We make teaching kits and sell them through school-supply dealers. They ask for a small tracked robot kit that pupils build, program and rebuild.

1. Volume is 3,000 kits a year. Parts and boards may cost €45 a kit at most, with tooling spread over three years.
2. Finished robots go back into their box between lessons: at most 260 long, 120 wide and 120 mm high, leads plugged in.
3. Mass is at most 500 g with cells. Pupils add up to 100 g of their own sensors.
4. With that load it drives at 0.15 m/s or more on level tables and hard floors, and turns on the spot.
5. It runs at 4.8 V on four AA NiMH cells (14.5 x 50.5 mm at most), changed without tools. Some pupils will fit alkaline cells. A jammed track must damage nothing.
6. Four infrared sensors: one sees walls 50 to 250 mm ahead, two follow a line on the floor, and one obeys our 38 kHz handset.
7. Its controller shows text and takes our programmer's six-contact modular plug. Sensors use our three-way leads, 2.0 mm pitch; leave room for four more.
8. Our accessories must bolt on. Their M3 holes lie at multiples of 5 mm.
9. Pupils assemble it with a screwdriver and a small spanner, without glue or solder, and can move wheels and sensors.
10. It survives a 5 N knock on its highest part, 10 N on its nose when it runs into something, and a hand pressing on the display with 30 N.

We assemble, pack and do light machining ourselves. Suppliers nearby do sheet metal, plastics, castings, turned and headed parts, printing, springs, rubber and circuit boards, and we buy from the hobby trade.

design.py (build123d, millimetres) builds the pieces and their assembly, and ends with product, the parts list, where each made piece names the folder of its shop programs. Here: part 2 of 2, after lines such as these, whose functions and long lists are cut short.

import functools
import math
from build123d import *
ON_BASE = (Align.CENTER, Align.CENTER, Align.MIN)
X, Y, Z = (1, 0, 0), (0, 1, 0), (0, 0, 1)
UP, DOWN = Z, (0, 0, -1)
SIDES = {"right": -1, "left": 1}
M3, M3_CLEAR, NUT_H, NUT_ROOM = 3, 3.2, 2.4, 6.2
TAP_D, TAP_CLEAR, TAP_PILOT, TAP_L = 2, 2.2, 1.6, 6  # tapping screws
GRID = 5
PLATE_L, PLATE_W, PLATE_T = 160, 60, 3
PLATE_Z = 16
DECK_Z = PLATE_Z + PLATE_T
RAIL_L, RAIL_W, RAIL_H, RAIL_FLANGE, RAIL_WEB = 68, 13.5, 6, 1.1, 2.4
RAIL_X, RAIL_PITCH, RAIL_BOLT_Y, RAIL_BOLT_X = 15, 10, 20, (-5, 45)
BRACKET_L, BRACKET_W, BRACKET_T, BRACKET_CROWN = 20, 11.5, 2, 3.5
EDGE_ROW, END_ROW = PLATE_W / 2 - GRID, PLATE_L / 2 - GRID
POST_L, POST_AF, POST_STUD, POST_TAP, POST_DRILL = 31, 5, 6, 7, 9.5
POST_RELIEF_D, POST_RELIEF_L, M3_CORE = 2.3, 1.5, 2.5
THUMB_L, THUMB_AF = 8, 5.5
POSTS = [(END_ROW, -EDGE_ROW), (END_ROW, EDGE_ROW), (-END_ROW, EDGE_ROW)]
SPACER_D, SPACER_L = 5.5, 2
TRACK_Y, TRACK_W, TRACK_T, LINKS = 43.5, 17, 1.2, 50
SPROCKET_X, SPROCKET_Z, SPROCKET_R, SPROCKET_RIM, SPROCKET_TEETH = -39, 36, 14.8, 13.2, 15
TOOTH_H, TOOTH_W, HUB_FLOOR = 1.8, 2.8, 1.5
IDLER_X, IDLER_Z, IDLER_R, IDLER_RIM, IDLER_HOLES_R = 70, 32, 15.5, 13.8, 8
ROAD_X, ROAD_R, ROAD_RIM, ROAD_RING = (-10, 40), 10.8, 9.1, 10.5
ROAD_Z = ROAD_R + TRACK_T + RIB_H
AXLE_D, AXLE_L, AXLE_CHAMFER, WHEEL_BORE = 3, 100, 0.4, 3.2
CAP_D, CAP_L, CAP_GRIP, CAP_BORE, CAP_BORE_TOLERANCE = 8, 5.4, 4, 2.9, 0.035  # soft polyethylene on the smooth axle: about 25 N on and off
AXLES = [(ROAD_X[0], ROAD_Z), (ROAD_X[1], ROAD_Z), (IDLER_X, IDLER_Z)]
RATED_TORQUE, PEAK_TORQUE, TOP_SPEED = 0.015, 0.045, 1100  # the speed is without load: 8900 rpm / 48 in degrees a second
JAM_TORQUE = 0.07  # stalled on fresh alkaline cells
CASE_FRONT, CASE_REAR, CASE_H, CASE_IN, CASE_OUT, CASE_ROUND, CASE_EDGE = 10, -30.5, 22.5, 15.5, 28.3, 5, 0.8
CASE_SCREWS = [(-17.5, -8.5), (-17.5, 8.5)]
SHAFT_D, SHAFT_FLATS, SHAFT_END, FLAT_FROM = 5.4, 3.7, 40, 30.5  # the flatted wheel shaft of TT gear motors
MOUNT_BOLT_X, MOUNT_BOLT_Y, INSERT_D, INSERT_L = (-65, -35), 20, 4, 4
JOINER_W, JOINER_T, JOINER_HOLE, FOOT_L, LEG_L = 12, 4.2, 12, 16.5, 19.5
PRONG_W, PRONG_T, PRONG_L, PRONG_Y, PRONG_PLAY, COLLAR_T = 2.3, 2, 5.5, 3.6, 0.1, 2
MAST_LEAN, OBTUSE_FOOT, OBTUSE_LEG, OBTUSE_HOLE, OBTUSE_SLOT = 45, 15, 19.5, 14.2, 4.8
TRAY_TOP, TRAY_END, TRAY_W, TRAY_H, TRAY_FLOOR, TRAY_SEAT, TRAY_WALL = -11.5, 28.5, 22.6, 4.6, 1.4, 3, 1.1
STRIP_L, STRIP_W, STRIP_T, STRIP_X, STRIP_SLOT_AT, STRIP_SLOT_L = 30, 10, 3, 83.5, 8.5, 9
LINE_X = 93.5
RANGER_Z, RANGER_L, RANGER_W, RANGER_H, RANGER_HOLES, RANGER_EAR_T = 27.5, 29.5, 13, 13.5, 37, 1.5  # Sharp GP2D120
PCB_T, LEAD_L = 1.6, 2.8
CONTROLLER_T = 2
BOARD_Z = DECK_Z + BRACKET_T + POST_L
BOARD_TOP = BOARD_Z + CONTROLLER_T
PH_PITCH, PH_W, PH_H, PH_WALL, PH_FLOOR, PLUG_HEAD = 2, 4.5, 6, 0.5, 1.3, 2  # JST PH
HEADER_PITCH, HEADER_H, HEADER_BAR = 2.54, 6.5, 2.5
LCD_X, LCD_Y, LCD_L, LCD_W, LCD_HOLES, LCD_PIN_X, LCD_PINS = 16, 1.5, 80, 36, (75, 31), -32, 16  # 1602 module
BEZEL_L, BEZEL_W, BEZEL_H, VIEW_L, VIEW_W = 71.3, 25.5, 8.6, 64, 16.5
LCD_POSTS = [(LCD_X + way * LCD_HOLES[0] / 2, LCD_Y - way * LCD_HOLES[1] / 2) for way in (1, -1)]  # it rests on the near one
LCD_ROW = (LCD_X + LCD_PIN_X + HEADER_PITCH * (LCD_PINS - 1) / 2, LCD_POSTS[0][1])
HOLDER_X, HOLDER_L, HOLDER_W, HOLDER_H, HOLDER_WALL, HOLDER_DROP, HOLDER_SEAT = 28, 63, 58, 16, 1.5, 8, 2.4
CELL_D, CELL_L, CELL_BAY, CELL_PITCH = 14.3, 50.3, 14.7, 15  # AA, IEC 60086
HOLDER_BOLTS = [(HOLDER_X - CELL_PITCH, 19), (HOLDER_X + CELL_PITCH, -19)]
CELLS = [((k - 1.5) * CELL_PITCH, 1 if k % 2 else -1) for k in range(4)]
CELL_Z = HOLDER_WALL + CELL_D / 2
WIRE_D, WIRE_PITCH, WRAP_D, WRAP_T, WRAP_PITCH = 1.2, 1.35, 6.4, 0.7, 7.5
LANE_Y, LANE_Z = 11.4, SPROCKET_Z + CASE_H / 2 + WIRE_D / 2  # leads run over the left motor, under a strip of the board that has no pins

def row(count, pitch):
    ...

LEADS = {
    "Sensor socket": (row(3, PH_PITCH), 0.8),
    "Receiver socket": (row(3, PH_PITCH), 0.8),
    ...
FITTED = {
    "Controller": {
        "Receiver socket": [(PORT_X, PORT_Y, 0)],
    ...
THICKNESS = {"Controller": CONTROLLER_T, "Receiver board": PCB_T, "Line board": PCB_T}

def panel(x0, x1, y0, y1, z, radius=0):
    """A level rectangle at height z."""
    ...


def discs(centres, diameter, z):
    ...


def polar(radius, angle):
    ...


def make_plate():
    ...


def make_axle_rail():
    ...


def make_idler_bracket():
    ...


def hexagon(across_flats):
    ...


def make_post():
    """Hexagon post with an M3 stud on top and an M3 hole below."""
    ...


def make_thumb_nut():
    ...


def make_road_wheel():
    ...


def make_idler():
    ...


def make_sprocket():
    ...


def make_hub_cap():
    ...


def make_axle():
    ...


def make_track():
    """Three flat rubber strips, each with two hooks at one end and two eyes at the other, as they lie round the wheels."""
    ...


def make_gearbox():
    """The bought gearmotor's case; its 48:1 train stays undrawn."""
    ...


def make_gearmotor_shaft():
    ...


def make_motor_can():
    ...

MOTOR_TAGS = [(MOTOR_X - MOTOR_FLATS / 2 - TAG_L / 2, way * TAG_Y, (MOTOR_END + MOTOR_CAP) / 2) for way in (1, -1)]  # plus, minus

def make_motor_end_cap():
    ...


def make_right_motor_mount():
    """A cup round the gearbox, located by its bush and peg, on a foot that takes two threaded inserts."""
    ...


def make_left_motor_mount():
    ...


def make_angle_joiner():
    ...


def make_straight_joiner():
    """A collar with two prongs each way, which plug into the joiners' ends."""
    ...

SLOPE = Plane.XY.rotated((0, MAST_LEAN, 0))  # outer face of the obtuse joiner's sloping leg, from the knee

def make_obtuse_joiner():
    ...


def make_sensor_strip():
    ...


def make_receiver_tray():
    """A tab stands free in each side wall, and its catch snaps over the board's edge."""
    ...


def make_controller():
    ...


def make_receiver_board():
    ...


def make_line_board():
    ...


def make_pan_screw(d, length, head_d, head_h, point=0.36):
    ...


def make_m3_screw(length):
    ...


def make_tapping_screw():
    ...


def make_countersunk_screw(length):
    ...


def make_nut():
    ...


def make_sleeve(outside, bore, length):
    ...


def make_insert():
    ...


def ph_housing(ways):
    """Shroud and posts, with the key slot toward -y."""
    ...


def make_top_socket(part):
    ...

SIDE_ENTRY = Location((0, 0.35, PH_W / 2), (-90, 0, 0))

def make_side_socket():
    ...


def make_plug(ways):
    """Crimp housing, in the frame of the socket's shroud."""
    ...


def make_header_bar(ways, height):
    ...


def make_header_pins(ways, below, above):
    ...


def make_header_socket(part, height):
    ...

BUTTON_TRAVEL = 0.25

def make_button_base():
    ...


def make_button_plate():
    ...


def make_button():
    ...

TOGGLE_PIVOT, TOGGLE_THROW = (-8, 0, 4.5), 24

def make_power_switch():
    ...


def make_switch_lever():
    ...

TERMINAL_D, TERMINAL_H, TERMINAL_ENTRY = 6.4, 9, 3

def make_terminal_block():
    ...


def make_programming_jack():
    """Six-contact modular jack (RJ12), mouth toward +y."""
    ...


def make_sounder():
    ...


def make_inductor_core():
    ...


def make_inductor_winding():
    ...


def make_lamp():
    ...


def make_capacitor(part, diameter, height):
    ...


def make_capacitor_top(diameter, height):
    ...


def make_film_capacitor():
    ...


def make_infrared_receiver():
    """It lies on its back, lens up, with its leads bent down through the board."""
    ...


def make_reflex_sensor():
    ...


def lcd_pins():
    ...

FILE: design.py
def make_display_board():
    with BuildPart() as board:
        Box(LCD_L, LCD_W, PCB_T, align=(Align.CENTER, Align.CENTER, Align.MAX))
        with GridLocations(*LCD_HOLES, 2, 2):
            Hole(1.25)
        with Locations(*lcd_pins()):
            Hole(0.5)
        extrude(discs([(-LCD_L / 5, 2), (LCD_L / 5, 2)], 12, -PCB_T), -1.2, taper=30)  # chips under epoxy
    return board.part


def make_display_bezel():
    with BuildPart() as bezel:
        extrude(panel(-BEZEL_L / 2, BEZEL_L / 2, -BEZEL_W / 2, BEZEL_W / 2, 0, radius=0.6), BEZEL_H)
        fillet(bezel.faces().sort_by(Axis.Z)[-1].edges(), 0.4)
        Box(BEZEL_L - 1.6, BEZEL_W - 1.6, BEZEL_H - 0.8, align=ON_BASE, mode=Mode.SUBTRACT)
        extrude(panel(-VIEW_L / 2, VIEW_L / 2, -VIEW_W / 2, VIEW_W / 2, BEZEL_H, radius=0.5), -1, mode=Mode.SUBTRACT)
        with Locations(*[(0, side * (VIEW_W + BEZEL_W) / 4, BEZEL_H) for side in (-1, 1)]):  # stiffening beads
            Box(VIEW_L + 2, 1, 0.7, mode=Mode.SUBTRACT)
        with Locations((BEZEL_L / 2, 0, 0)):  # opening for the backlight, with a notch above it
            Box(2, BEZEL_W - 4, BEZEL_H - 3, align=ON_BASE, mode=Mode.SUBTRACT)
            Box(2, BEZEL_W / 3, BEZEL_H - 1.6, align=ON_BASE, mode=Mode.SUBTRACT)
    return bezel.part


def make_display_glass():
    with BuildPart() as glass:
        Box(BEZEL_L - 1.6, BEZEL_W - 1.6, BEZEL_H - 0.8, align=ON_BASE)
    return glass.part


def make_display_light():
    with BuildPart() as light:
        extrude(panel(BEZEL_L / 2 - 0.8, LCD_L / 2 - 1, -9.5, 9.5, 0), 3.6)
        fillet(light.edges().filter_by(Axis.Y).group_by(Axis.X)[-1].sort_by(Axis.Z)[-1], 2)
        with Locations((LCD_L / 2 - 1, -7.5), (LCD_L / 2 - 1, -2.5)):  # solder lugs
            Box(1.8, 2, 2.2, align=ON_BASE)
    return light.part


def make_display_post():
    with BuildPart() as post:
        extrude(hexagon(4.5), HEADER_H + HEADER_BAR)
        Hole(1.25, 20)
    return post.part


def holder_bolts():
    return [(x - HOLDER_X, -y) for x, y in HOLDER_BOLTS]


CELL_END = HOLDER_W / 2 - HOLDER_WALL
CONTACT_W, CONTACT_T = 9.4, 0.6
CELL_PLUS = CELL_END - CONTACT_T
CONTACTS = [(0, 0, -1), (0, 1, 1), (1, 2, -1), (2, 3, 1), (3, 3, -1)]  # first cell, last cell and end of each plate: all four in series
CELL_TAGS = [(CELLS[k][0], CONTACT_T / 2 - CELL_END) for k in (0, -1)]


def contact_plates():
    with BuildSketch(Plane.XY.offset(CELL_Z - CONTACT_W / 2)) as sketch:
        for first, last, end in CONTACTS:
            with Locations(((CELLS[first][0] + CELLS[last][0]) / 2, end * (CELL_END - CONTACT_T / 2))):
                Rectangle(CELL_PITCH * (last - first) + CONTACT_W, CONTACT_T)
    return sketch.sketch


def make_cell_holder():
    with BuildPart() as tray:
        extrude(panel(-HOLDER_L / 2, HOLDER_L / 2, -HOLDER_W / 2, HOLDER_W / 2, 0, radius=1), HOLDER_H)
        extrude(panel(HOLDER_WALL - HOLDER_L / 2, HOLDER_L / 2 - HOLDER_WALL, -CELL_END, CELL_END, CELL_Z - 3), HOLDER_H, mode=Mode.SUBTRACT)
        extrude(panel(-HOLDER_L / 2, HOLDER_L / 2, -6, 6, 0), CELL_Z + 2.8)  # clips that reach past the cells' middle
        with Locations(*[Location((x, 0, CELL_Z), (90, 0, 0)) for x, _ in CELLS]):
            Cylinder(CELL_BAY / 2, 2 * CELL_END, mode=Mode.SUBTRACT)
        extrude(contact_plates(), CONTACT_W, mode=Mode.SUBTRACT)
        extrude(discs(CELL_TAGS, WIRE_D + 0.6, 0), CELL_Z - CONTACT_W / 2 + 0.5, mode=Mode.SUBTRACT)
        with Locations(*[(x, y, HOLDER_SEAT) for x, y in holder_bolts()]):
            CounterSinkHole(M3_CLEAR / 2, 3.36, counter_sink_angle=90)
            Cylinder(3.36, HOLDER_H, align=ON_BASE, mode=Mode.SUBTRACT)
    return tray.part


def make_cell_contacts():
    """A plate at each cell's cap and a conical spring at its base, drawn 0.3 into the cell that it presses."""
    free = CELL_END + CELL_PLUS - CELL_L + 0.3
    with BuildPart() as spring:
        with BuildSketch(Plane.XZ):  # the coils as touching rings
            with Locations(*[(4 - 0.25 * k, 0.7 + (free - 1.1) * k / 6) for k in range(7)]):
                Circle(0.4)
        revolve(axis=Axis.Z)
    with BuildPart() as contacts:
        extrude(contact_plates(), CONTACT_W)
        with Locations(*[Location((x, -way * CELL_END, CELL_Z), (-90 * way, 0, 0)) for x, way in CELLS]):
            add(spring.part)
    return contacts.part


def make_cell():
    with BuildPart() as cell:
        Cylinder(CELL_D / 2, CELL_L - 1.2, align=ON_BASE)
        chamfer(cell.edges().filter_by(GeomType.CIRCLE), 0.45)
        Cylinder(2.55, CELL_L, align=ON_BASE)
    return cell.part


RANGER_LENSES = [(-10, 0), (10, 0)]
RANGER_ENTRY = Location((0, -RANGER_W / 2, 1.2 + PH_W / 2), (90, 0, 180))  # JST S3B-PH, its key slot away from the board


def make_rangefinder():
    with BuildPart() as case:
        with BuildSketch():
            SlotCenterToCenter(RANGER_HOLES, 7.5)
        extrude(amount=RANGER_EAR_T)
        Box(RANGER_L - 2, RANGER_W, 7, align=ON_BASE)
        extrude(discs(row(2, RANGER_L - 5.6), 7, 0), 6.3)  # round bosses at the inner ends of the ears
        extrude(panel(-RANGER_L / 2, RANGER_L / 2, -4.2, 4.2, 6.3), RANGER_H - 8.3)
        extrude(panel(0.7 - RANGER_L / 2, 2, -3.6, 3.6, RANGER_H - 2), 2)
        extrude(panel(6, RANGER_L / 2 - 0.7, -3.6, 3.6, RANGER_H - 2), 2)
        extrude(panel(-5, 5, -RANGER_W / 2 - PH_H, 0, 0), 1.2)  # board under the socket
        extrude(discs(RANGER_LENSES, 6, RANGER_H), -1.5, mode=Mode.SUBTRACT)
        with Locations(*[(x, 0, RANGER_EAR_T) for x, _ in row(2, RANGER_HOLES)]):
            Hole(M3_CLEAR / 2)
    return case.part


def make_rangefinder_lens():
    with BuildPart() as lens:
        Cylinder(3, 1.5, align=(Align.CENTER, Align.CENTER, Align.MAX))
        fillet(lens.edges().sort_by(Axis.Z)[-1], 1)
    return lens.part


WRAP_WAY = [(21.5, -22.5, 70.2), (38, -22.2, 68.6), (55, -21.6, 66), (71, -18.6, 64), (87, -13.8, 63.6)]


def wrap_frame(f):
    """Across the wrap at fraction f of its length: x level, y up, z along it."""
    way = Edge.make_spline(WRAP_WAY)
    return Plane(way @ f, x_dir=Vector(0, 0, 1).cross(way % f), z_dir=way % f)


def make_spiral_wrap():
    """A slit tube, cut off square at both ends."""
    length = Edge.make_spline(WRAP_WAY).length
    band, outer, tip = WRAP_PITCH - 0.5, WRAP_D / 2, 1.5
    steps = int((length + band - 2 * tip) / WRAP_PITCH * 12)
    along = lambda k, ahead: min(max(k * WRAP_PITCH / 12 + ahead + tip - band, 0), length) / length
    corner = lambda k, r, ahead: wrap_frame(along(k, ahead)).from_local_coords(polar(r, -k * math.tau / 12))
    section = [(outer, 0), (outer, band), (outer - WRAP_T, band), (outer - WRAP_T, 0)]
    rails = [Edge.make_spline([corner(k, *at) for k in range(steps + 1)], parameters=list(range(steps + 1))) for at in section]
    sides = [Face.make_surface_from_curves(a, b) for a, b in zip(rails, rails[1:] + rails[:1])]
    ends = [Face.make_surface_from_curves(*[Edge.make_line(rails[a] @ f, rails[b] @ f) for a, b in [(0, 1), (3, 2)]]) for f in (0, 1)]
    with BuildPart() as wrap:
        add(Solid(Shell(sides + ends)).fix())
    return wrap.part


# ---------------------------------------------------------------- places

FLIP = Rot(180, 0, 0)
GEARBOXES = [Location((SPROCKET_X, 0, SPROCKET_Z), (-90 * side, 0, 0)) for side in SIDES.values()]
CONTROLLER = Pos(0, 0, BOARD_Z)
DISPLAY = Pos(LCD_X, LCD_Y, BOARD_TOP + HEADER_H + HEADER_BAR + PCB_T)
HOLDER = Pos(HOLDER_X, 0, BOARD_Z - HOLDER_DROP) * FLIP
MAST_X, MAST_Z = -END_ROW - JOINER_HOLE, BOARD_Z - JOINER_T
OBTUSE = Pos(MAST_X + JOINER_T, 0, MAST_Z + LEG_L + COLLAR_T + OBTUSE_FOOT)
TRAY = OBTUSE * SLOPE.location * Pos(-OBTUSE_HOLE, 0, 0)
NOSE_X = END_ROW + JOINER_HOLE
RANGER = Location(Plane((NOSE_X, 0, RANGER_Z), x_dir=(0, 0, 1), z_dir=(1, 0, 0)))
LINE_Z = PLATE_Z - STRIP_T - SPACER_L
BOARDS = {
    "Controller": [CONTROLLER],
    "Receiver board": [TRAY * Pos(0, 0, TRAY_SEAT)],
    "Line board": [Pos(LINE_X, side * EDGE_ROW, LINE_Z) * Rot(0, 180, 0) for side in SIDES.values()],  # bare edge ahead, plug behind
}


def outward(x, y, z):
    """A wheel's frame on the side where y lies."""
    return Location((x, y, z), (-90 * math.copysign(1, y), 0, 0))


def seats(part):
    """Where the copies of a leaded part stand, board by board."""
    return [board * Location((x, y, THICKNESS[name]), angle) for name, boards in BOARDS.items() for board in boards for x, y, angle in FITTED[name].get(part, [])]


# Sensor plugs: receiver, rangefinder, left and right line sensor at the controller; then receiver, right and left line sensor, rangefinder
SENSOR_PLUGS = [*seats("Receiver socket"), *[seats("Sensor socket")[k] for k in (1, 3, 4)], *[seat * SIDE_ENTRY for seat in seats("Side socket")], RANGER * RANGER_ENTRY]
MOTOR_PLUGS = [seats("White motor socket")[0], seats("Black motor socket")[1]]
# Screws with a nut: the frame under the head, the grip and the length
BOLTS = {
    "Rail": ([Pos(x, side * RAIL_BOLT_Y, DECK_Z) for side in SIDES.values() for x in RAIL_BOLT_X], PLATE_T + RAIL_FLANGE, 8),
    "Bracket": ([Pos(IDLER_X - GRID, side * EDGE_ROW, DECK_Z + BRACKET_T) for side in SIDES.values()], BRACKET_T + PLATE_T, 8),
    "Line": ([board * Pos(0, 0, PCB_T) for board in BOARDS["Line board"]], PCB_T + SPACER_L + STRIP_T, 10),
    "Nose": ([Pos(END_ROW, 0, DECK_Z + JOINER_T)], JOINER_T + PLATE_T, 10),
    "Rangefinder": ([RANGER * Pos(-RANGER_HOLES / 2, 0, RANGER_EAR_T)], RANGER_EAR_T + JOINER_T, 10),
    "Mast": ([Pos(-END_ROW, 0, BOARD_TOP)], CONTROLLER_T + JOINER_T, 10),
    "Receiver": ([TRAY * Pos(0, 0, TRAY_SEAT + PCB_T)], PCB_T + TRAY_SEAT + JOINER_T, 12),
    "Holder": ([HOLDER * Pos(x, y, HOLDER_SEAT) for x, y in holder_bolts()], HOLDER_SEAT + HOLDER_DROP + CONTROLLER_T, 16),
}
# All M3 screws: those above, and those that go into an insert or a post
SCREWS = {kind: (places, length) for kind, (places, _, length) in BOLTS.items()} | {
    "Mount": ([Pos(x, side * MOUNT_BOLT_Y, PLATE_Z) * FLIP for side in SIDES.values() for x in MOUNT_BOLT_X], 8),
    "Front post": ([Pos(x, y, PLATE_Z - STRIP_T) * FLIP for x, y in POSTS[:2]], 12),
    "Rear post": ([Pos(*POSTS[2], PLATE_Z) * FLIP], 10),
}


def screws(length):
    return [place for places, long in SCREWS.values() if long == length for place in places]


def nuts():
    return [place * Pos(0, 0, -grip - NUT_H) for places, grip, _ in BOLTS.values() for place in places]


def copies(shape, places):
    return [place * shape for place in places]


def names(piece, *numbers):
    return [f"{piece}-{n}" for n in numbers]


def nut_of(joint):
    """The nuts of one kind of bolted joint."""
    kinds = [kind for kind, (places, _, _) in BOLTS.items() for _ in places]
    return [f"Nut-{n + 1}" for n, kind in enumerate(kinds) if kind == joint]


def screw_of(joint):
    length = SCREWS[joint][1]
    kinds = [kind for kind, (places, long) in SCREWS.items() if long == length for _ in places]
    return [f"Screw M3x{length}-{n + 1}" for n, kind in enumerate(kinds) if kind == joint]


# ---------------------------------------------------------------- leads


def wire(finish, points, start, end):
    """One wire through these points, leaving along start and arriving along end."""
    points = [Vector(p) for p in points]
    middle = [((b - a).normalized() + (c - b).normalized()).normalized() for a, b, c in zip(points, points[1:], points[2:])]
    ways = [Vector(start), *middle, Vector(end)]
    return {"d": WIRE_D, "finish": finish, "through": [["chassis", [round(v, 2) for v in p], [round(v, 3) for v in way]] for p, way in zip(points, ways)]}


def mouth(plug, across):
    """Where a wire enters a plug, and the way out of it."""
    return (plug * Pos(across, 0, PH_H + PLUG_HEAD - 1)).position, Plane(plug).z_dir


def lead(finishes, first, stations, last, slots=(-1, 0, 1)):
    """Wires side by side from plug to plug; a station is a point and the direction in which the wires lie next to each other; slots: where they end."""
    turns = [math.copysign(1, Plane(plug).x_dir.dot(Vector(across))) for plug, (_, across) in [(first, stations[0]), (last, stations[-1])]]
    wires = []
    for (k, _), slot, finish in zip(row(len(finishes), 1), slots, finishes):
        (a, out), (b, back) = mouth(first, k * turns[0] * PH_PITCH), mouth(last, slot * turns[1] * PH_PITCH)
        *way, near = beside(stations, k)
        wires.append(wire(finish, [a, *way, near - Plane(last).y_dir * (slot - k) * WIRE_D, b], out, -back))
    return wires


def beside(stations, k):
    return [Vector(at) + Vector(across).normalized() * k * WIRE_PITCH for at, across in stations]


def in_wrap(layer):
    frames = [wrap_frame(k / 10) for k in range(11)]
    return [(frame.origin + frame.y_dir * layer * WIRE_PITCH, frame.x_dir) for frame in frames]


def motor_lead(index, stations):
    """Red goes to the plus tag of either motor: the left one faces the other way, and its black socket reverses it."""
    wires, side = [], list(SIDES.values())[index]
    for k, finish, at in zip((-0.5, 0.5), ("red pvc", "black pvc"), MOTOR_TAGS):
        start, out = mouth(MOTOR_PLUGS[index], k * PH_PITCH)
        tag = (GEARBOXES[index] * Pos(at)).position
        behind = [(tag.X - 14, side * 10, tag.Z + 1), (tag.X - 6, tag.Y + side * 0.5, tag.Z)]
        wires.append(wire(finish, [start, *beside(stations, k), *behind, tag], out, X))
    return wires


# x and z of the leads: over the left motor, and round the board's rear edge
LANE = [(-28, LANE_Z), (-31, LANE_Z), (-60, LANE_Z), (-72, LANE_Z + 0.2), (-77, 49.2)]
REAR_TURN = [(-82, 50.5), (-85.6, 51.6), (-87, 54.8), (-85.2, 58.2), (-81, 59.4)]


def cell_leads():
    """From the holder's back, over the left motor and round the board's rear edge into the terminal block."""
    block, wires = seats("Terminal block")[0], []
    for k, (tag, (across, _), finish) in enumerate(zip(CELL_TAGS, LEADS["Terminal block"][0], ("red pvc", "black pvc"))):
        start, end = (HOLDER * Pos(*tag, CELL_Z - CONTACT_W / 2)).position, (block * Pos(across, -1, TERMINAL_ENTRY)).position
        y = LANE_Y + (2 - k) * WIRE_PITCH
        way = [(start.X, start.Y, 43.5), (start.X - 4, start.Y - 2.5, 46.5), *[(30, y + 1, 46.5), (20, y, 46.5)] * k, (-10, y + 1 - k, 46.8), (-20, y, 47.8), *[(x, y, z) for x, z in LANE]]
        way += [(x, y + (end.Y - y) * n / len(REAR_TURN), z) for n, (x, z) in enumerate(REAR_TURN, 1)] + [(-72, end.Y, end.Z)]
        wires.append(wire(finish, [start, *way, end], Z, X))
    return wires


RIBBON = ["#e3c3c8 pvc", "white pvc", "white pvc"]


def cables():
    receiver = [((-18.9, -27.8, 64.8), X), ((-18.9, -31.6, 66.4), X), ((-18.8, -35, 63), X), ((-18.8, -34.4, 57.6), X), ((-18.8, -32.4, 52), X), ((-18.8, -27, 48.2), X), ((-18.8, 0, LANE_Z), X), ((-21.5, 7.4, LANE_Z), (1, 1, 0))]
    receiver += [((x, LANE_Y - WIRE_PITCH, z), Y) for x, z in LANE + REAR_TURN]
    receiver += [((-72, 11, 59), Y), ((-67, 7.5, 66), (1, 0, -0.6)), ((-64, 2, 72), (0, -1, 0))]
    ranger = [((1.5, -26, 65.4), (1, 0.5, -0.3)), ((7, -24.6, 67.6), Y), ((15, -23.4, 68.6), Y), *in_wrap(-1), ((90.4, -11.2, 61.2), (-0.8, 0.6, 0)), ((92, -6, 60), (-1, 0.1, 0)), ((94.5, 5, 59), (-1, 0.2, 0))]
    ranger += [((97.5, 15.5, 56.5), (-1, 0.2, 0)), ((100, 21.5, 49), (-1, 0, 0)), ((100.5, 23, 39.5), (-1, 0, 0)), ((98.7, 23.3, 32.8), (-1, 0, 0.6)), ((94.8, 22.8, 28.8), (-0.5, -0.2, 1)), ((90.6, 19.5, 28), Z)]
    left = [((18, -26.8, 64.2), (0.8, 0.5, 0.2)), ((16.6, -25.8, 67.6), (0.3, 1, -0.2)), ((18.2, -23.8, 70), Y), *in_wrap(0)]
    left += [(at, Y) for at in [(96.7, -11.2, 61.2), (99, -11, 55.6), (99, -11, 36), (99, -11, 17), (97, -11, 11.9), (91, -11, 10), (75, -11, 10)]]
    left += [((70, -9, 10), (1, 1, 0)), ((68, -4, 10), X), ((68, 8, 9.4), X), ((68, 18, 7.6), X), ((70, 23, 7.2), (1, -1, 0)), ((76, 25, 7.15), (0, -1, 0))]
    right = [((27.4, -26, 64), (0.8, 0.6, 0.2)), ((23.4, -23.6, 64.8), (0.5, 0.9, 0)), ((17.8, -20.4, 64.8), (0.5, 0.9, 0)), ((14.8, -19.2, 68.2), (0.4, 0.9, 0)), ((17.6, -21, 71.5), (0.3, 1, 0)), *in_wrap(1)]
    right += [(at, Y) for at in [(98.1, -11.2, 62.7), (101.7, -11, 55.6), (101.7, -11, 36), (101.7, -11, 17), (99.2, -11, 9.8), (92, -11, 7.2), (76, -11, 7.15)]]
    right += [((71, -13, 7.15), (-1, 1, 0)), ((69, -18, 7.15), (-1, 0, 0)), ((71, -23, 7.15), (-1, -1, 0)), ((76, -25, 7.15), (0, -1, 0))]
    right_motor = [((-60, -14, 66), Y), ((-64.5, -14, 74), (0.5, 1, 0.5)), ((-74, -14.5, 78), (0, 1, 1)), ((-84, -15, 72), (-1, 1, 0.5)), ((-91, -15, 60), (-1, 0.5, 0)), ((-92, -15, 47), (-1, 0, -0.3))]
    left_motor = [((-52, -6.8, 68), Y), ((-53, -3, 77), Y), ((-60, 7, 80), Y), ((-70, 16, 75), Y), ((-80, 18, 66), Y), ((-89.5, 18.5, 59), (-0.6, 1, 0)), ((-91, 18, 47), (-1, 0, 0))]
    return [
        *lead(["white pvc"] * 3, SENSOR_PLUGS[0], receiver, SENSOR_PLUGS[4]),
        *lead(["black pvc", "brown pvc", "red pvc"], SENSOR_PLUGS[1], ranger, SENSOR_PLUGS[7], slots=(0, -1, 1)),  # the rangefinder's pins 1 to 3 are signal, ground, 5 V
        *lead(RIBBON, SENSOR_PLUGS[2], left, SENSOR_PLUGS[6]),
        *lead(RIBBON, SENSOR_PLUGS[3], right, SENSOR_PLUGS[5]),
        *motor_lead(0, right_motor),
        *motor_lead(1, left_motor),
        *cell_leads(),
    ]


# ---------------------------------------------------------------- bodies, joints and order


def put(what, way, travel=25):
    return {"put": [what] if isinstance(what, str) else what, "from": [round(v, 4) for v in way], "travel": travel}


def group(name, first, *steps):
    return {"group": name, "steps": [{"put": [first] if isinstance(first, str) else first}, *steps]}


def turning_parts(name, n, side):
    """Body, its copies, the point on its axis and the axis, for one side."""
    at = lambda x, z: [x, side * TRACK_Y, z]
    return [
        (f"{name} sprocket", [f"Sprocket-{n}", f"Gearmotor shaft-{n}", f"Tapping screw-{n + 2}"], [SPROCKET_X, side * CASE_OUT, SPROCKET_Z], Y),
        (f"{name} idler", [f"Idler-{n}"], at(IDLER_X, IDLER_Z), Y),
        (f"{name} rear road wheel", [f"Road wheel-{2 * n - 1}"], at(ROAD_X[0], ROAD_Z), Y),
        (f"{name} front road wheel", [f"Road wheel-{2 * n}"], at(ROAD_X[1], ROAD_Z), Y),
    ]


def couples(name, n, side):
    """The track turns idler and road wheels."""
    return [{"follows": body, "drive": f"{name} sprocket", "between": [wheel, f"Sprocket-{n}"], "belt": f"Track-{n}"} for body, (wheel, *_), _, _ in turning_parts(name, n, side)[1:]]


def hand_joints():
    """The toggle and the three buttons, each with the copy that moves."""
    # The toggle snaps over centre and the buttons spring back, by parts inside the bought units
    pivot = (seats("Power switch")[0] * Pos(TOGGLE_PIVOT)).position
    yield "Switch lever-1", {"name": "toggle", "type": "hinge", "at": list(pivot), "axis": Y, "range": [-TOGGLE_THROW, 0], "holds_by": ["Switch lever-1", "Power switch-1"]}
    for n, (name, seat) in enumerate(zip(("user button", "interrupt button", "reset button"), seats("Button base")), 1):
        yield f"Button-{n}", {"name": name, "type": "slide", "at": list(seat.position), "axis": DOWN, "range": [0, BUTTON_TRAVEL], "holds_by": [f"Button-{n}", f"Button base-{n}"]}


def gearmotor_steps(name, n, side):
    out, inward = [0, side, 0], [0, -side, 0]
    return [
        group(
            f"{name} gearmotor",
            f"{name.capitalize()} motor mount-1",
            put(names("Insert", 2 * n - 1, 2 * n), DOWN, 10),
            put([f"{part}-{n}" for part in ("Gearbox", "Motor can", "Motor end cap", "Gearmotor shaft")], inward, 45),
            put(f"Tapping screw-{n}", out, 12),
        ),
        put(f"@{name} gearmotor", UP, 40),
        put(screw_of("Mount")[2 * n - 2 : 2 * n], DOWN, 12),
    ]


# The copies that go onto a board with each leaded part
WITH_PART = {
    "Servo header": ["Servo pins"],
    "Button base": ["Button plate", "Button"],
    "Power switch": ["Switch lever"],
    "Inductor core": ["Inductor winding"],
    "Small capacitor": ["Small capacitor top"],
    "Bulk capacitor": ["Bulk capacitor top"],
}


def fitted_parts():
    """Each leaded part with its number, the copy of its board and that board's upward direction."""
    for part in LEADS:
        boards = [(f"{name}-{n + 1}", Plane(board).z_dir) for name, places in BOARDS.items() for n, board in enumerate(places) for _ in FITTED[name].get(part, [])]
        for n, (board, up) in enumerate(boards):
            yield part, n + 1, board, up


def populate(board):
    return [put([f"{piece}-{n}" for piece in [part, *WITH_PART.get(part, [])]], up, 12) for part, n, on, up in fitted_parts() if on == board]


def order():
    slope = Plane(TRAY).z_dir
    steps = [{"put": ["Plate-1"]}]
    for n, (name, side) in enumerate(SIDES.items(), 1):
        steps += gearmotor_steps(name, n, side)
    steps += [put(names("Axle rail", 1, 2), DOWN), put(screw_of("Rail"), UP), put(nut_of("Rail"), DOWN)]
    steps += [put(names("Idler bracket", 1, 2), UP), put(screw_of("Bracket"), UP), put(nut_of("Bracket"), DOWN)]
    for n in (1, 2):
        steps.append(
            group(
                f"line sensor {n}",
                f"Line board-{n}",
                *populate(f"Line board-{n}"),
                put(f"Spacer-{n}", UP),
                put(f"Sensor strip-{n}", UP),
                put(screw_of("Line")[n - 1], DOWN),
                put(nut_of("Line")[n - 1], UP),
            )
        )
        steps += [put(f"@line sensor {n}", DOWN), put(screw_of("Front post")[n - 1], DOWN), put(f"Post-{n}", UP)]
    steps += [put("Spacer-3", UP), put(screw_of("Rear post"), DOWN), put("Post-3", UP)]
    steps += [
        group(
            "nose",
            ["Rangefinder-1", "Rangefinder socket-1", *names("Rangefinder lens", 1, 2)],
            put("Angle joiner-1", [-1, 0, 0]),
            put(screw_of("Rangefinder"), X),
            put(nut_of("Rangefinder"), [-1, 0, 0]),
        ),
        put("@nose", X),
        put(screw_of("Nose"), UP),
        put(nut_of("Nose"), DOWN),
        put(names("Axle", 1, 2, 3), Y, 110),
    ]
    for n, side in enumerate(SIDES.values(), 1):
        out = [0, side, 0]
        steps += [put(f"Sprocket-{n}", out), put(f"Tapping screw-{n + 2}", out), put([f"Idler-{n}", *names("Road wheel", 2 * n - 1, 2 * n)], out)]
        steps += [put(names("Hub cap", 3 * n - 2, 3 * n - 1, 3 * n), out, 12)]
        steps += [{"put": [f"Track-{n}"], "in_place": "wound"}]  # its strips are laid round the wheels and hooked together
    steps += [
        group(
            "display",
            ["Display board-1", "Display bezel-1", "Display glass-1", "Display light-1"],
            put(["Display header-1", "Display pins-1"], DOWN, 12),
        ),
        group(
            "controller",
            "Controller-1",
            *populate("Controller-1"),
            put(names("Display post", 1, 2), UP),
            put(names("Display screw", 1, 2), DOWN),
            put(names("Holder spacer", 1, 2), DOWN),
            put(["Cell holder-1", "Cell contacts-1"], DOWN),
            put(names("Holder screw", 1, 2), DOWN, 30),
            put(nut_of("Holder"), UP),
            put("@display", UP),
            put("Display screw-3", UP),
            put(names("Cell", 1, 2, 3, 4), DOWN),
            put("Angle joiner-2", [-1, 0, 0]),
            put(screw_of("Mast"), UP),
            put(nut_of("Mast"), DOWN),
        ),
        put("@controller", UP, 50),  # to change the cells, three thumb nuts free it again
        put(names("Thumb nut", 1, 2, 3), UP, 12),
        put("Straight joiner-1", UP, 12),
        group("receiver", "Receiver board-1", *populate("Receiver board-1")),
        group(
            "mast head",
            "Obtuse joiner-1",
            put("Receiver tray-1", slope),
            put("@receiver", slope),
            put(screw_of("Receiver"), slope),
            put(nut_of("Receiver"), -slope, 6),
        ),
        put("@mast head", UP),
        *[put(f"Sensor plug-{n}", Plane(plug).z_dir, 8) for n, plug in enumerate(SENSOR_PLUGS, 1)],
        put(names("Motor plug", 1, 2), UP, 8),
        {"put": ["Spiral wrap-1"], "in_place": "wound"},
    ]
    return steps


def joins():
    pairs = [[f"{WITH_PART[part][0] if part == 'Servo header' else part}-{n}", board, "solder"] for part, n, board, _ in fitted_parts()]
    pairs += [["Display pins-1", "Display board-1", "solder"]]
    # Plugs and the display's pins are held by contact springs, and pull out by hand
    sockets = ["Receiver socket-1", *names("Sensor socket", 2, 4, 5), *names("Side socket", 1, 2, 3), "Rangefinder socket-1"]
    pairs += [[f"Sensor plug-{n}", socket, "press"] for n, socket in enumerate(sockets, 1)]
    pairs += [["Motor plug-1", "White motor socket-1", "press"], ["Motor plug-2", "Black motor socket-2", "press"], ["Display pins-1", "Display socket-1", "press"]]
    pairs += [["Straight joiner-1", "Angle joiner-2", "press"], ["Straight joiner-1", "Obtuse joiner-1", "press"]]
    pairs += [["Receiver board-1", "Receiver tray-1", "snap"]]
    pairs += [[cell, "Cell holder-1", "snap"] for cell in names("Cell", 1, 2, 3, 4)]
    for n, name in enumerate(SIDES, 1):
        pairs += [[f"Hub cap-{3 * n - 3 + k}", f"Axle-{k}", "press"] for k in (1, 2, 3)]
        # The inserts are set hot, and their knurl is wider than the hole
        pairs += [[insert, f"{name.capitalize()} motor mount-1", "press"] for insert in names("Insert", 2 * n - 1, 2 * n)]
    return pairs


START = [(BUTTON_TRAVEL, 0.2), (0, 0.2)]
PATROL = [(220, 2), (100, 1.1), (200, 1), (0, 1.9)]


def made(folder, material, finish, **more):
    return {"folder": folder, "material": material, "finish": finish, **more}


def bought(name, material, finish, grams, **more):
    return {"bought": name, "material": material, "finish": finish, "grams": grams, **more}


def thread(male, d, pitch, z0, z1):
    return {"male": male, "d": d, "pitch": pitch, "from": [0, 0, z0], "to": [0, 0, z1]}


if __name__ == "__main__":
    sides = list(SIDES.values())
    assembly = Compound(
        children=[
            Pos(0, 0, PLATE_Z) * make_plate(),  # Plate-1
            *copies(make_axle_rail(), [Location((RAIL_X, -PLATE_W / 2, PLATE_Z), (180, 0, 0)), Location((RAIL_X, PLATE_W / 2, PLATE_Z), (0, 180, 0))]),  # Axle rail
            *copies(make_idler_bracket(), [Location((IDLER_X, side * EDGE_ROW, DECK_Z), 90 - 90 * side) for side in sides]),  # Idler bracket
            *copies(make_post(), [Location((x, y, DECK_Z + BRACKET_T), 30) for x, y in POSTS]),  # Post
            *copies(make_thumb_nut(), [Pos(x, y, BOARD_TOP) for x, y in POSTS]),  # Thumb nut
            *copies(make_axle(), [Location((x, 0, z), (90, 0, 0)) for x, z in AXLES]),  # Axle
            *copies(make_sprocket(), [Location((SPROCKET_X, side * TRACK_Y, SPROCKET_Z), (-90 * side, 0, 90 + 90 * side)) for side in sides]),  # Sprocket
            *copies(make_idler(), [outward(IDLER_X, side * TRACK_Y, IDLER_Z) for side in sides]),  # Idler
            *copies(make_road_wheel(), [outward(x, side * TRACK_Y, ROAD_Z) for side in sides for x in ROAD_X]),  # Road wheel
            *copies(make_hub_cap(), [outward(x, side * (AXLE_L / 2 - CAP_GRIP), z) for side in sides for x, z in AXLES]),  # Hub cap
            *copies(make_track(), [Location((0, side * TRACK_Y, 0), (90, 0, 0)) for side in sides]),  # Track
            GEARBOXES[0] * make_right_motor_mount(),  # Right motor mount-1
            GEARBOXES[1] * make_left_motor_mount(),  # Left motor mount-1
            *copies(make_insert(), [Pos(x, side * MOUNT_BOLT_Y, DECK_Z) * FLIP for side in sides for x in MOUNT_BOLT_X]),  # Insert
            *copies(make_gearbox(), GEARBOXES),  # Gearbox
            *copies(make_motor_can(), GEARBOXES),  # Motor can
            *copies(make_motor_end_cap(), GEARBOXES),  # Motor end cap
            *copies(make_gearmotor_shaft(), GEARBOXES),  # Gearmotor shaft
            *copies(make_tapping_screw(), [box * Pos(*at, PLATE_W / 2) for box, at in zip(GEARBOXES, CASE_SCREWS)]),  # Tapping screw
            *copies(make_tapping_screw(), [box * Pos(0, 0, SHAFT_END + HUB_FLOOR) for box in GEARBOXES]),  # Tapping screw
            *copies(make_angle_joiner(), [Location((NOSE_X, 0, DECK_Z + JOINER_T), (0, 180, 0)), Pos(MAST_X, 0, MAST_Z)]),  # Angle joiner
            Location((MAST_X + JOINER_T / 2, 0, MAST_Z + LEG_L + COLLAR_T / 2), (0, 90, 0)) * make_straight_joiner(),  # Straight joiner-1
            OBTUSE * make_obtuse_joiner(),  # Obtuse joiner-1
            TRAY * make_receiver_tray(),  # Receiver tray-1
            *copies(make_sensor_strip(), [Pos(STRIP_X, side * EDGE_ROW, PLATE_Z - STRIP_T) for side in sides]),  # Sensor strip
            *copies(make_sleeve(SPACER_D, M3_CLEAR, SPACER_L), [*[Pos(LINE_X, side * EDGE_ROW, LINE_Z) for side in sides], Pos(*POSTS[2], DECK_Z)]),  # Spacer
            CONTROLLER * make_controller(),  # Controller-1
            *copies(make_receiver_board(), BOARDS["Receiver board"]),  # Receiver board
            *copies(make_line_board(), BOARDS["Line board"]),  # Line board
            *copies(make_top_socket("Sensor socket"), seats("Sensor socket")),  # Sensor socket
            *copies(make_top_socket("Receiver socket"), seats("Receiver socket")),  # Receiver socket
            *copies(make_top_socket("White motor socket"), seats("White motor socket")),  # White motor socket
            *copies(make_top_socket("Black motor socket"), seats("Black motor socket")),  # Black motor socket
            *copies(make_side_socket(), seats("Side socket")),  # Side socket
            *copies(make_plug(3), SENSOR_PLUGS),  # Sensor plug
            *copies(make_plug(2), MOTOR_PLUGS),  # Motor plug
            *copies(make_header_bar(3, HEADER_BAR), seats("Servo header")),  # Servo header
            *copies(make_header_pins(3, LEAD_L, 8.5), seats("Servo header")),  # Servo pins
            *copies(make_header_socket("Serial socket", 8.5), seats("Serial socket")),  # Serial socket
            *copies(make_header_socket("Display socket", HEADER_H), seats("Display socket")),  # Display socket
            *copies(make_button_base(), seats("Button base")),  # Button base
            *copies(make_button_plate(), seats("Button base")),  # Button plate
            *copies(make_button(), seats("Button base")),  # Button
            *copies(make_power_switch(), seats("Power switch")),  # Power switch
            seats("Power switch")[0] * Pos(TOGGLE_PIVOT) * Rot(0, TOGGLE_THROW / 2 - 90, 0) * make_switch_lever(),  # Switch lever-1
            *copies(make_terminal_block(), seats("Terminal block")),  # Terminal block
            *copies(make_programming_jack(), seats("Programming jack")),  # Programming jack
            *copies(make_sounder(), seats("Sounder")),  # Sounder
            *copies(make_inductor_core(), seats("Inductor core")),  # Inductor core
            *copies(make_inductor_winding(), seats("Inductor core")),  # Inductor winding
            *copies(make_lamp(), seats("Clear lamp")),  # Clear lamp
            *copies(make_lamp(), seats("Yellow lamp")),  # Yellow lamp
            *copies(make_lamp(), seats("Red lamp")),  # Red lamp
            *copies(make_capacitor("Small capacitor", 4.2, 7.5), seats("Small capacitor")),  # Small capacitor
            *copies(make_capacitor_top(4.2, 7.5), seats("Small capacitor")),  # Small capacitor top
            *copies(make_capacitor("Bulk capacitor", 6.3, 11), seats("Bulk capacitor")),  # Bulk capacitor
            *copies(make_capacitor_top(6.3, 11), seats("Bulk capacitor")),  # Bulk capacitor top
            *copies(make_film_capacitor(), seats("Film capacitor")),  # Film capacitor
            *copies(make_infrared_receiver(), seats("Infrared receiver")),  # Infrared receiver
            *copies(make_reflex_sensor(), seats("Reflex sensor")),  # Reflex sensor
            DISPLAY * make_display_board(),  # Display board-1
            DISPLAY * make_display_bezel(),  # Display bezel-1
            DISPLAY * make_display_glass(),  # Display glass-1
            DISPLAY * make_display_light(),  # Display light-1

            Pos(*LCD_ROW, BOARD_TOP + HEADER_H) * make_header_bar(LCD_PINS, HEADER_BAR),  # Display header-1
            Pos(*LCD_ROW, BOARD_TOP + HEADER_H) * make_header_pins(LCD_PINS, 5, HEADER_BAR + PCB_T + 0.6),  # Display pins-1
            *copies(make_display_post(), [Pos(*p, BOARD_TOP) for p in LCD_POSTS]),  # Display post
            *copies(make_pan_screw(2.5, 6, 5, 2.1), [Pos(*p, BOARD_Z) * FLIP for p in LCD_POSTS] + [Pos(*LCD_POSTS[1], DISPLAY.position.Z)]),  # Display screw
            HOLDER * make_cell_holder(),  # Cell holder-1
            HOLDER * make_cell_contacts(),  # Cell contacts-1
            *copies(make_cell(), [HOLDER * Location((x, way * (CELL_PLUS - CELL_L), CELL_Z), (-90 * way, 0, 0)) for x, way in CELLS]),  # Cell
            *copies(make_sleeve(6, M3_CLEAR, HOLDER_DROP), [Pos(x, y, BOARD_Z - HOLDER_DROP) for x, y in HOLDER_BOLTS]),  # Holder spacer
            RANGER * make_rangefinder(),  # Rangefinder-1
            *copies(make_rangefinder_lens(), [RANGER * Pos(x, y, RANGER_H) for x, y in RANGER_LENSES]),  # Rangefinder lens
            RANGER * RANGER_ENTRY * ph_housing(3),  # Rangefinder socket-1
            make_spiral_wrap(),  # Spiral wrap-1
            *copies(make_m3_screw(8), screws(8)),  # Screw M3x8
            *copies(make_m3_screw(10), screws(10)),  # Screw M3x10
            *copies(make_m3_screw(12), screws(12)),  # Screw M3x12
            *copies(make_countersunk_screw(16), BOLTS["Holder"][0]),  # Holder screw
            *copies(make_nut(), nuts()),  # Nut
        ]
    )

    BEIGE, ORANGE, GREEN, CREAM, YELLOW = "#cdbd9f plastic", "#ec5a2e plastic", "#12885a plastic", "#e8e2cc plastic", "#dcc232 plastic"
    MASK = "#17915f plastic"
    GEARMOTOR = "offset plastic gear motor 1:48, brushed, 4.8 to 9 V; at 4.8 V 185 rpm, stalled 0.055 N m and 0.6 A; with 100 nF across its tags"
    LCD = "character LCD module 1602, 16 x 2, 80 x 36, 5 V"
    SHARP = "infrared rangefinder Sharp GP2D120, 40 to 300 mm, 5 V 33 mA"
    TACT = "tact push button 6 x 6, 7 high, leaded, 12 V 50 mA"
    TOGGLE = "sub-miniature toggle switch, angled, changeover, 3 A 28 V"
    CHOKE = "drum inductor 22 uH 1.5 A, 7.8 x 5.2"
    TRAY_4AA = "battery holder 4 x AA, 63 x 58 x 16, leads, 4.8 V"
    moving = [part for n, (name, side) in enumerate(SIDES.items(), 1) for part in turning_parts(name, n, side)]
    product = {
        "name": "Tracked teaching robot",
        "yearly": 3000,
        "pieces": {
            "Plate": made("plate", "ABS", BEIGE),
            "Axle rail": made("axle_rail", "ABS", BEIGE),
            "Idler bracket": made("idler_bracket", "ABS", BEIGE),
            "Post": made("post", "brass C360", "nickel", threads=[thread(True, M3, 0.5, POST_L + POST_RELIEF_L, POST_L + POST_STUD), thread(False, M3, 0.5, 0, POST_TAP)]),
            "Thumb nut": made("thumb_nut", "brass C360", "nickel", threads=[thread(False, M3, 0.5, 0, THUMB_L)]),
            "Axle": made("axle", "cold-heading steel C10C", "nickel"),
            "Sprocket": made("sprocket", "ABS", ORANGE),
            "Idler": made("idler", "ABS", ORANGE),
            "Road wheel": made("road_wheel", "ABS", ORANGE),
            "Hub cap": made("hub_cap", "LDPE", ORANGE),
            "Right motor mount": made("right_motor_mount", "ABS", CREAM),
            "Left motor mount": made("left_motor_mount", "ABS", CREAM),
            "Angle joiner": made("angle_joiner", "ABS", GREEN),
            "Straight joiner": made("straight_joiner", "PA6-GF30", GREEN),
            "Obtuse joiner": made("obtuse_joiner", "ABS", GREEN),
            "Receiver tray": made("receiver_tray", "ABS", "#62625f plastic"),
            "Sensor strip": made("sensor_strip", "ABS", "#f07a3c plastic"),
            "Controller": made("controller", "FR4", MASK),
            "Receiver board": made("receiver_board", "FR4", MASK),
            "Line board": made("line_board", "FR4", MASK),
            "Track": bought("rubber track of the hobby track set (Tamiya 70100 type): flat strips of 30, 10 and 10 links, hooked together", "TPE", "#3c3b39 rubber", 8),
            "Gearbox": bought(GEARMOTOR, "ABS, acetal", YELLOW, 11),
            "Motor can": bought(GEARMOTOR, "steel", "zinc steel", 14),
            "Motor end cap": bought(GEARMOTOR, "nylon", "black plastic", 1.8),
            "Gearmotor shaft": bought(GEARMOTOR, "nylon", "white plastic", 0.8),
            "Sensor socket": bought("JST PH socket B3B-PH-K, white, 2 A", "nylon, tinned brass", "white plastic", 0.2),
            "Receiver socket": bought("JST PH socket B3B-PH-K, red, 2 A", "nylon, tinned brass", "red plastic", 0.2),
            "White motor socket": bought("JST PH socket B2B-PH-K, white, 2 A", "nylon, tinned brass", "white plastic", 0.15),
            "Black motor socket": bought("JST PH socket B2B-PH-K, black, 2 A", "nylon, tinned brass", "black plastic", 0.15),
            "Side socket": bought("JST PH socket S3B-PH-K, side entry, 2 A", "nylon, tinned brass", "white plastic", 0.25),
            "Sensor plug": bought("JST PH plug PHR-3 with crimp contacts, 2 A", "nylon, tinned bronze", "white plastic", 0.2),
            "Motor plug": bought("JST PH plug PHR-2 with crimp contacts, 2 A", "nylon, tinned bronze", "white plastic", 0.15),
            "Servo header": bought("three-pin servo header, 2.54 pitch, gold", "nylon", "black plastic", 0.07),
            "Servo pins": bought("three-pin servo header, 2.54 pitch, gold", "brass", "gold", 0.1),
            "Serial socket": bought("pin socket 1x3, 2.54 mm pitch", "nylon, bronze", "black plastic", 0.25),
            "Display socket": bought("pin socket 1x16, 2.54 mm pitch, 6.5 high", "nylon, bronze", "black plastic", 1.1),
            "Button base": bought(TACT, "nylon, brass", "black plastic", 0.2),
            "Button plate": bought(TACT, "steel", "nickel", 0.06),
            "Button": bought(TACT, "nylon", "black plastic", 0.04),
            "Power switch": bought(TOGGLE, "steel, nylon", "nickel", 1.8),
            "Switch lever": bought(TOGGLE, "brass", "chrome", 0.4),
            "Terminal block": bought("screw terminal block, 2 ways, 3.5 mm pitch, 8 A", "nylon, brass", "#5fae78 plastic", 1.2),
            "Programming jack": bought("modular jack RJ12, 6 contacts, board mount with two snap pegs", "PBT, bronze", "#c4c3b6 plastic", 2.4),
            "Sounder": bought("piezo sounder 12 x 8.5, 5 V", "PBT, brass", "black plastic", 1),
            "Inductor core": bought(CHOKE, "ferrite", "dark grey", 0.8),
            "Inductor winding": bought(CHOKE, "copper", "copper", 0.4),
            "Clear lamp": bought("two-colour LED 3 mm, red and green, 20 mA", "epoxy", "#dfe4e0 plastic", 0.1),
            "Yellow lamp": bought("yellow LED 3 mm, 20 mA", "epoxy", "#d8c84a plastic", 0.1),
            "Red lamp": bought("red LED 3 mm, 20 mA", "epoxy", "red plastic", 0.1),
            "Small capacitor": bought("electrolytic capacitor 47 uF 10 V, 4 x 7", "aluminium, PET sleeve", "#3a2a1e plastic", 0.2),
            "Small capacitor top": bought("electrolytic capacitor 47 uF 10 V, 4 x 7", "aluminium", "aluminium", 0.01),
            "Bulk capacitor": bought("electrolytic capacitor 220 uF 10 V, 6.3 x 11", "aluminium, PET sleeve", "#14402f plastic", 0.5),
            "Bulk capacitor top": bought("electrolytic capacitor 220 uF 10 V, 6.3 x 11", "aluminium", "aluminium", 0.02),
            "Film capacitor": bought("film capacitor 100 nF 63 V, 5 mm pitch", "polyester", "#dcc566 plastic", 0.2),
            "Infrared receiver": bought("infrared receiver TSOP4838, 38 kHz, 5 V", "epoxy", "black plastic", 0.4),
            "Reflex sensor": bought("reflective infrared sensor TCRT5000", "polycarbonate, epoxy", "black plastic", 0.3),
            "Display board": bought(LCD, "glass-filled epoxy board", MASK, 9.5),
            "Display bezel": bought(LCD, "mild steel", "black paint", 8),
            "Display glass": bought(LCD, "glass and acrylic light guide", "#b4b8b4 paint", 15),
            "Display light": bought(LCD, "acrylic", "white plastic", 0.4),
            "Display header": bought("sixteen-pin display header, 2.54 pitch, gold", "nylon", "black plastic", 0.35),
            "Display pins": bought("sixteen-pin display header, 2.54 pitch, gold", "brass", "gold", 0.5),
            "Display post": bought("hexagon standoff M2.5 x 9, female-female, brass", "brass", "brass", 0.95, threads=[thread(False, 2.5, 0.45, 0, HEADER_H + HEADER_BAR)]),
            "Cell holder": bought(TRAY_4AA, "polypropylene", "black plastic", 13),
            "Cell contacts": bought(TRAY_4AA, "spring steel, nickel plated", "nickel", 2.5, flexible=True),
            "Cell": {"bought": "CELL AA", "finish": "#3d7f4a paint", "grams": 27},
            "Rangefinder": bought(SHARP, "conductive ABS", "#2a2827 plastic", 3.2),
            "Rangefinder lens": bought(SHARP, "acrylic", "#2b1414 plastic", 0.1),
            "Rangefinder socket": bought(SHARP, "nylon, tinned brass", "white plastic", 0.2),
            "Spiral wrap": bought("spiral cable wrap 6 mm, 67 long", "polyethylene", "white plastic", 0.5, flexible=True),
            "Spacer": bought("nylon spacer M3, 5.5 x 2", "nylon", "black plastic", 0.04),
            "Holder spacer": bought("nylon spacer M3, 6 x 8", "nylon", "black plastic", 0.2),
            "Insert": {"bought": f"INSERT M3x{INSERT_L}"},
            "Tapping screw": {"bought": f"TAPPING {TAP_D}x{TAP_L}"},
            "Display screw": {"bought": "ISO7045 M2.5x6"},
            "Screw M3x8": {"bought": "ISO7045 M3x8"},
            "Screw M3x10": {"bought": "ISO7045 M3x10"},
            "Screw M3x12": {"bought": "ISO7045 M3x12"},
            "Holder screw": {"bought": "ISO10642 M3x16"},
            "Nut": {"bought": "ISO4032 M3"},
        },
        "bodies": {"chassis": ["Plate-1"], **{body: parts for body, parts, _, _ in moving}, **{joint["name"]: [copy] for copy, joint in hand_joints()}},
        "joins": joins(),
        "joints": [{"name": body, "type": "hinge", "on": "chassis", "moves": body, "at": at, "axis": axis} for body, _, at, axis in moving]
        + [{**joint, "on": "chassis", "moves": joint["name"]} for _, joint in hand_joints()],
        "couples": [couple for n, (name, side) in enumerate(SIDES.items(), 1) for couple in couples(name, n, side)],
        "drives": [
            {"joint": f"{name} sprocket", "by": [f"Gearbox-{n}", f"Gearmotor shaft-{n}"], "rated": RATED_TORQUE, "peak": PEAK_TORQUE, "speed": TOP_SPEED, "brake": False}
            for n, name in enumerate(SIDES, 1)
        ],
        # The sprockets are clear of the floor, and roll the robot through the tracks' lower runs
        "rolls": {"along": [1, 0, 0], "wheels": [[f"{name} sprocket", f"Sprocket-{n}"] for n, name in enumerate(SIDES, 1)]},
        # Rails: cells, 4 x AA, 4.8 V (6.4 V at most), 1.3 A with both motors stalled, by the red and black leads to the terminal block,
        #   a 1.5 A resettable fuse and the toggle; 5 V, 0.15 A from a four-switch converter that steps up and down, for processor, display and sensors
        # Motors: 0.13 A idle and 0.6 A stalled, each on its own bridge of 3 A MOSFETs, by its red and black lead and a 2 A plug,
        #   behind a resettable fuse of its own that holds the rated 0.25 A and cuts off a jammed motor
        # Sensors, each by a three-wire lead: receiver to RB0, rangefinder to RA1, left line sensor to RA3, right one to RA5
        # Stop: the toggle, pressed down, cuts motors and logic. There are no brakes, encoders or fans
        "cables": cables(),
        "order": order(),
        "tolerances": {"Hub cap": {"features": [{"at": [0, 0, CAP_GRIP / 2], "size": [-CAP_BORE_TOLERANCE, CAP_BORE_TOLERANCE]}]}},
        "show": [{"move": {joint: travel}, "seconds": seconds} for joint, moves in [("user button", START), ("roll", PATROL)] for travel, seconds in moves],
        "spec": {
            "grams": 435,
            "volts": 4.8,
            "loads": [
                {"on": "Receiver tray-1", "newtons": 5, "way": X},  # a knock: the robot slides or tips at less
                {"on": "Rangefinder-1", "newtons": 10, "way": [-1, 0, 0]},  # running into a table's leg
                *[{"on": f"Line board-{n}", "newtons": 10, "way": [-1, 0, 0]} for n in (1, 2)],  # running into a wall, at worst with one board
                {"on": "Display bezel-1", "newtons": 30, "way": DOWN},  # a hand that holds it down
                *[{"joint": f"{name} sprocket", "newton_metres": JAM_TORQUE} for name in SIDES],
            ],
        },
    }
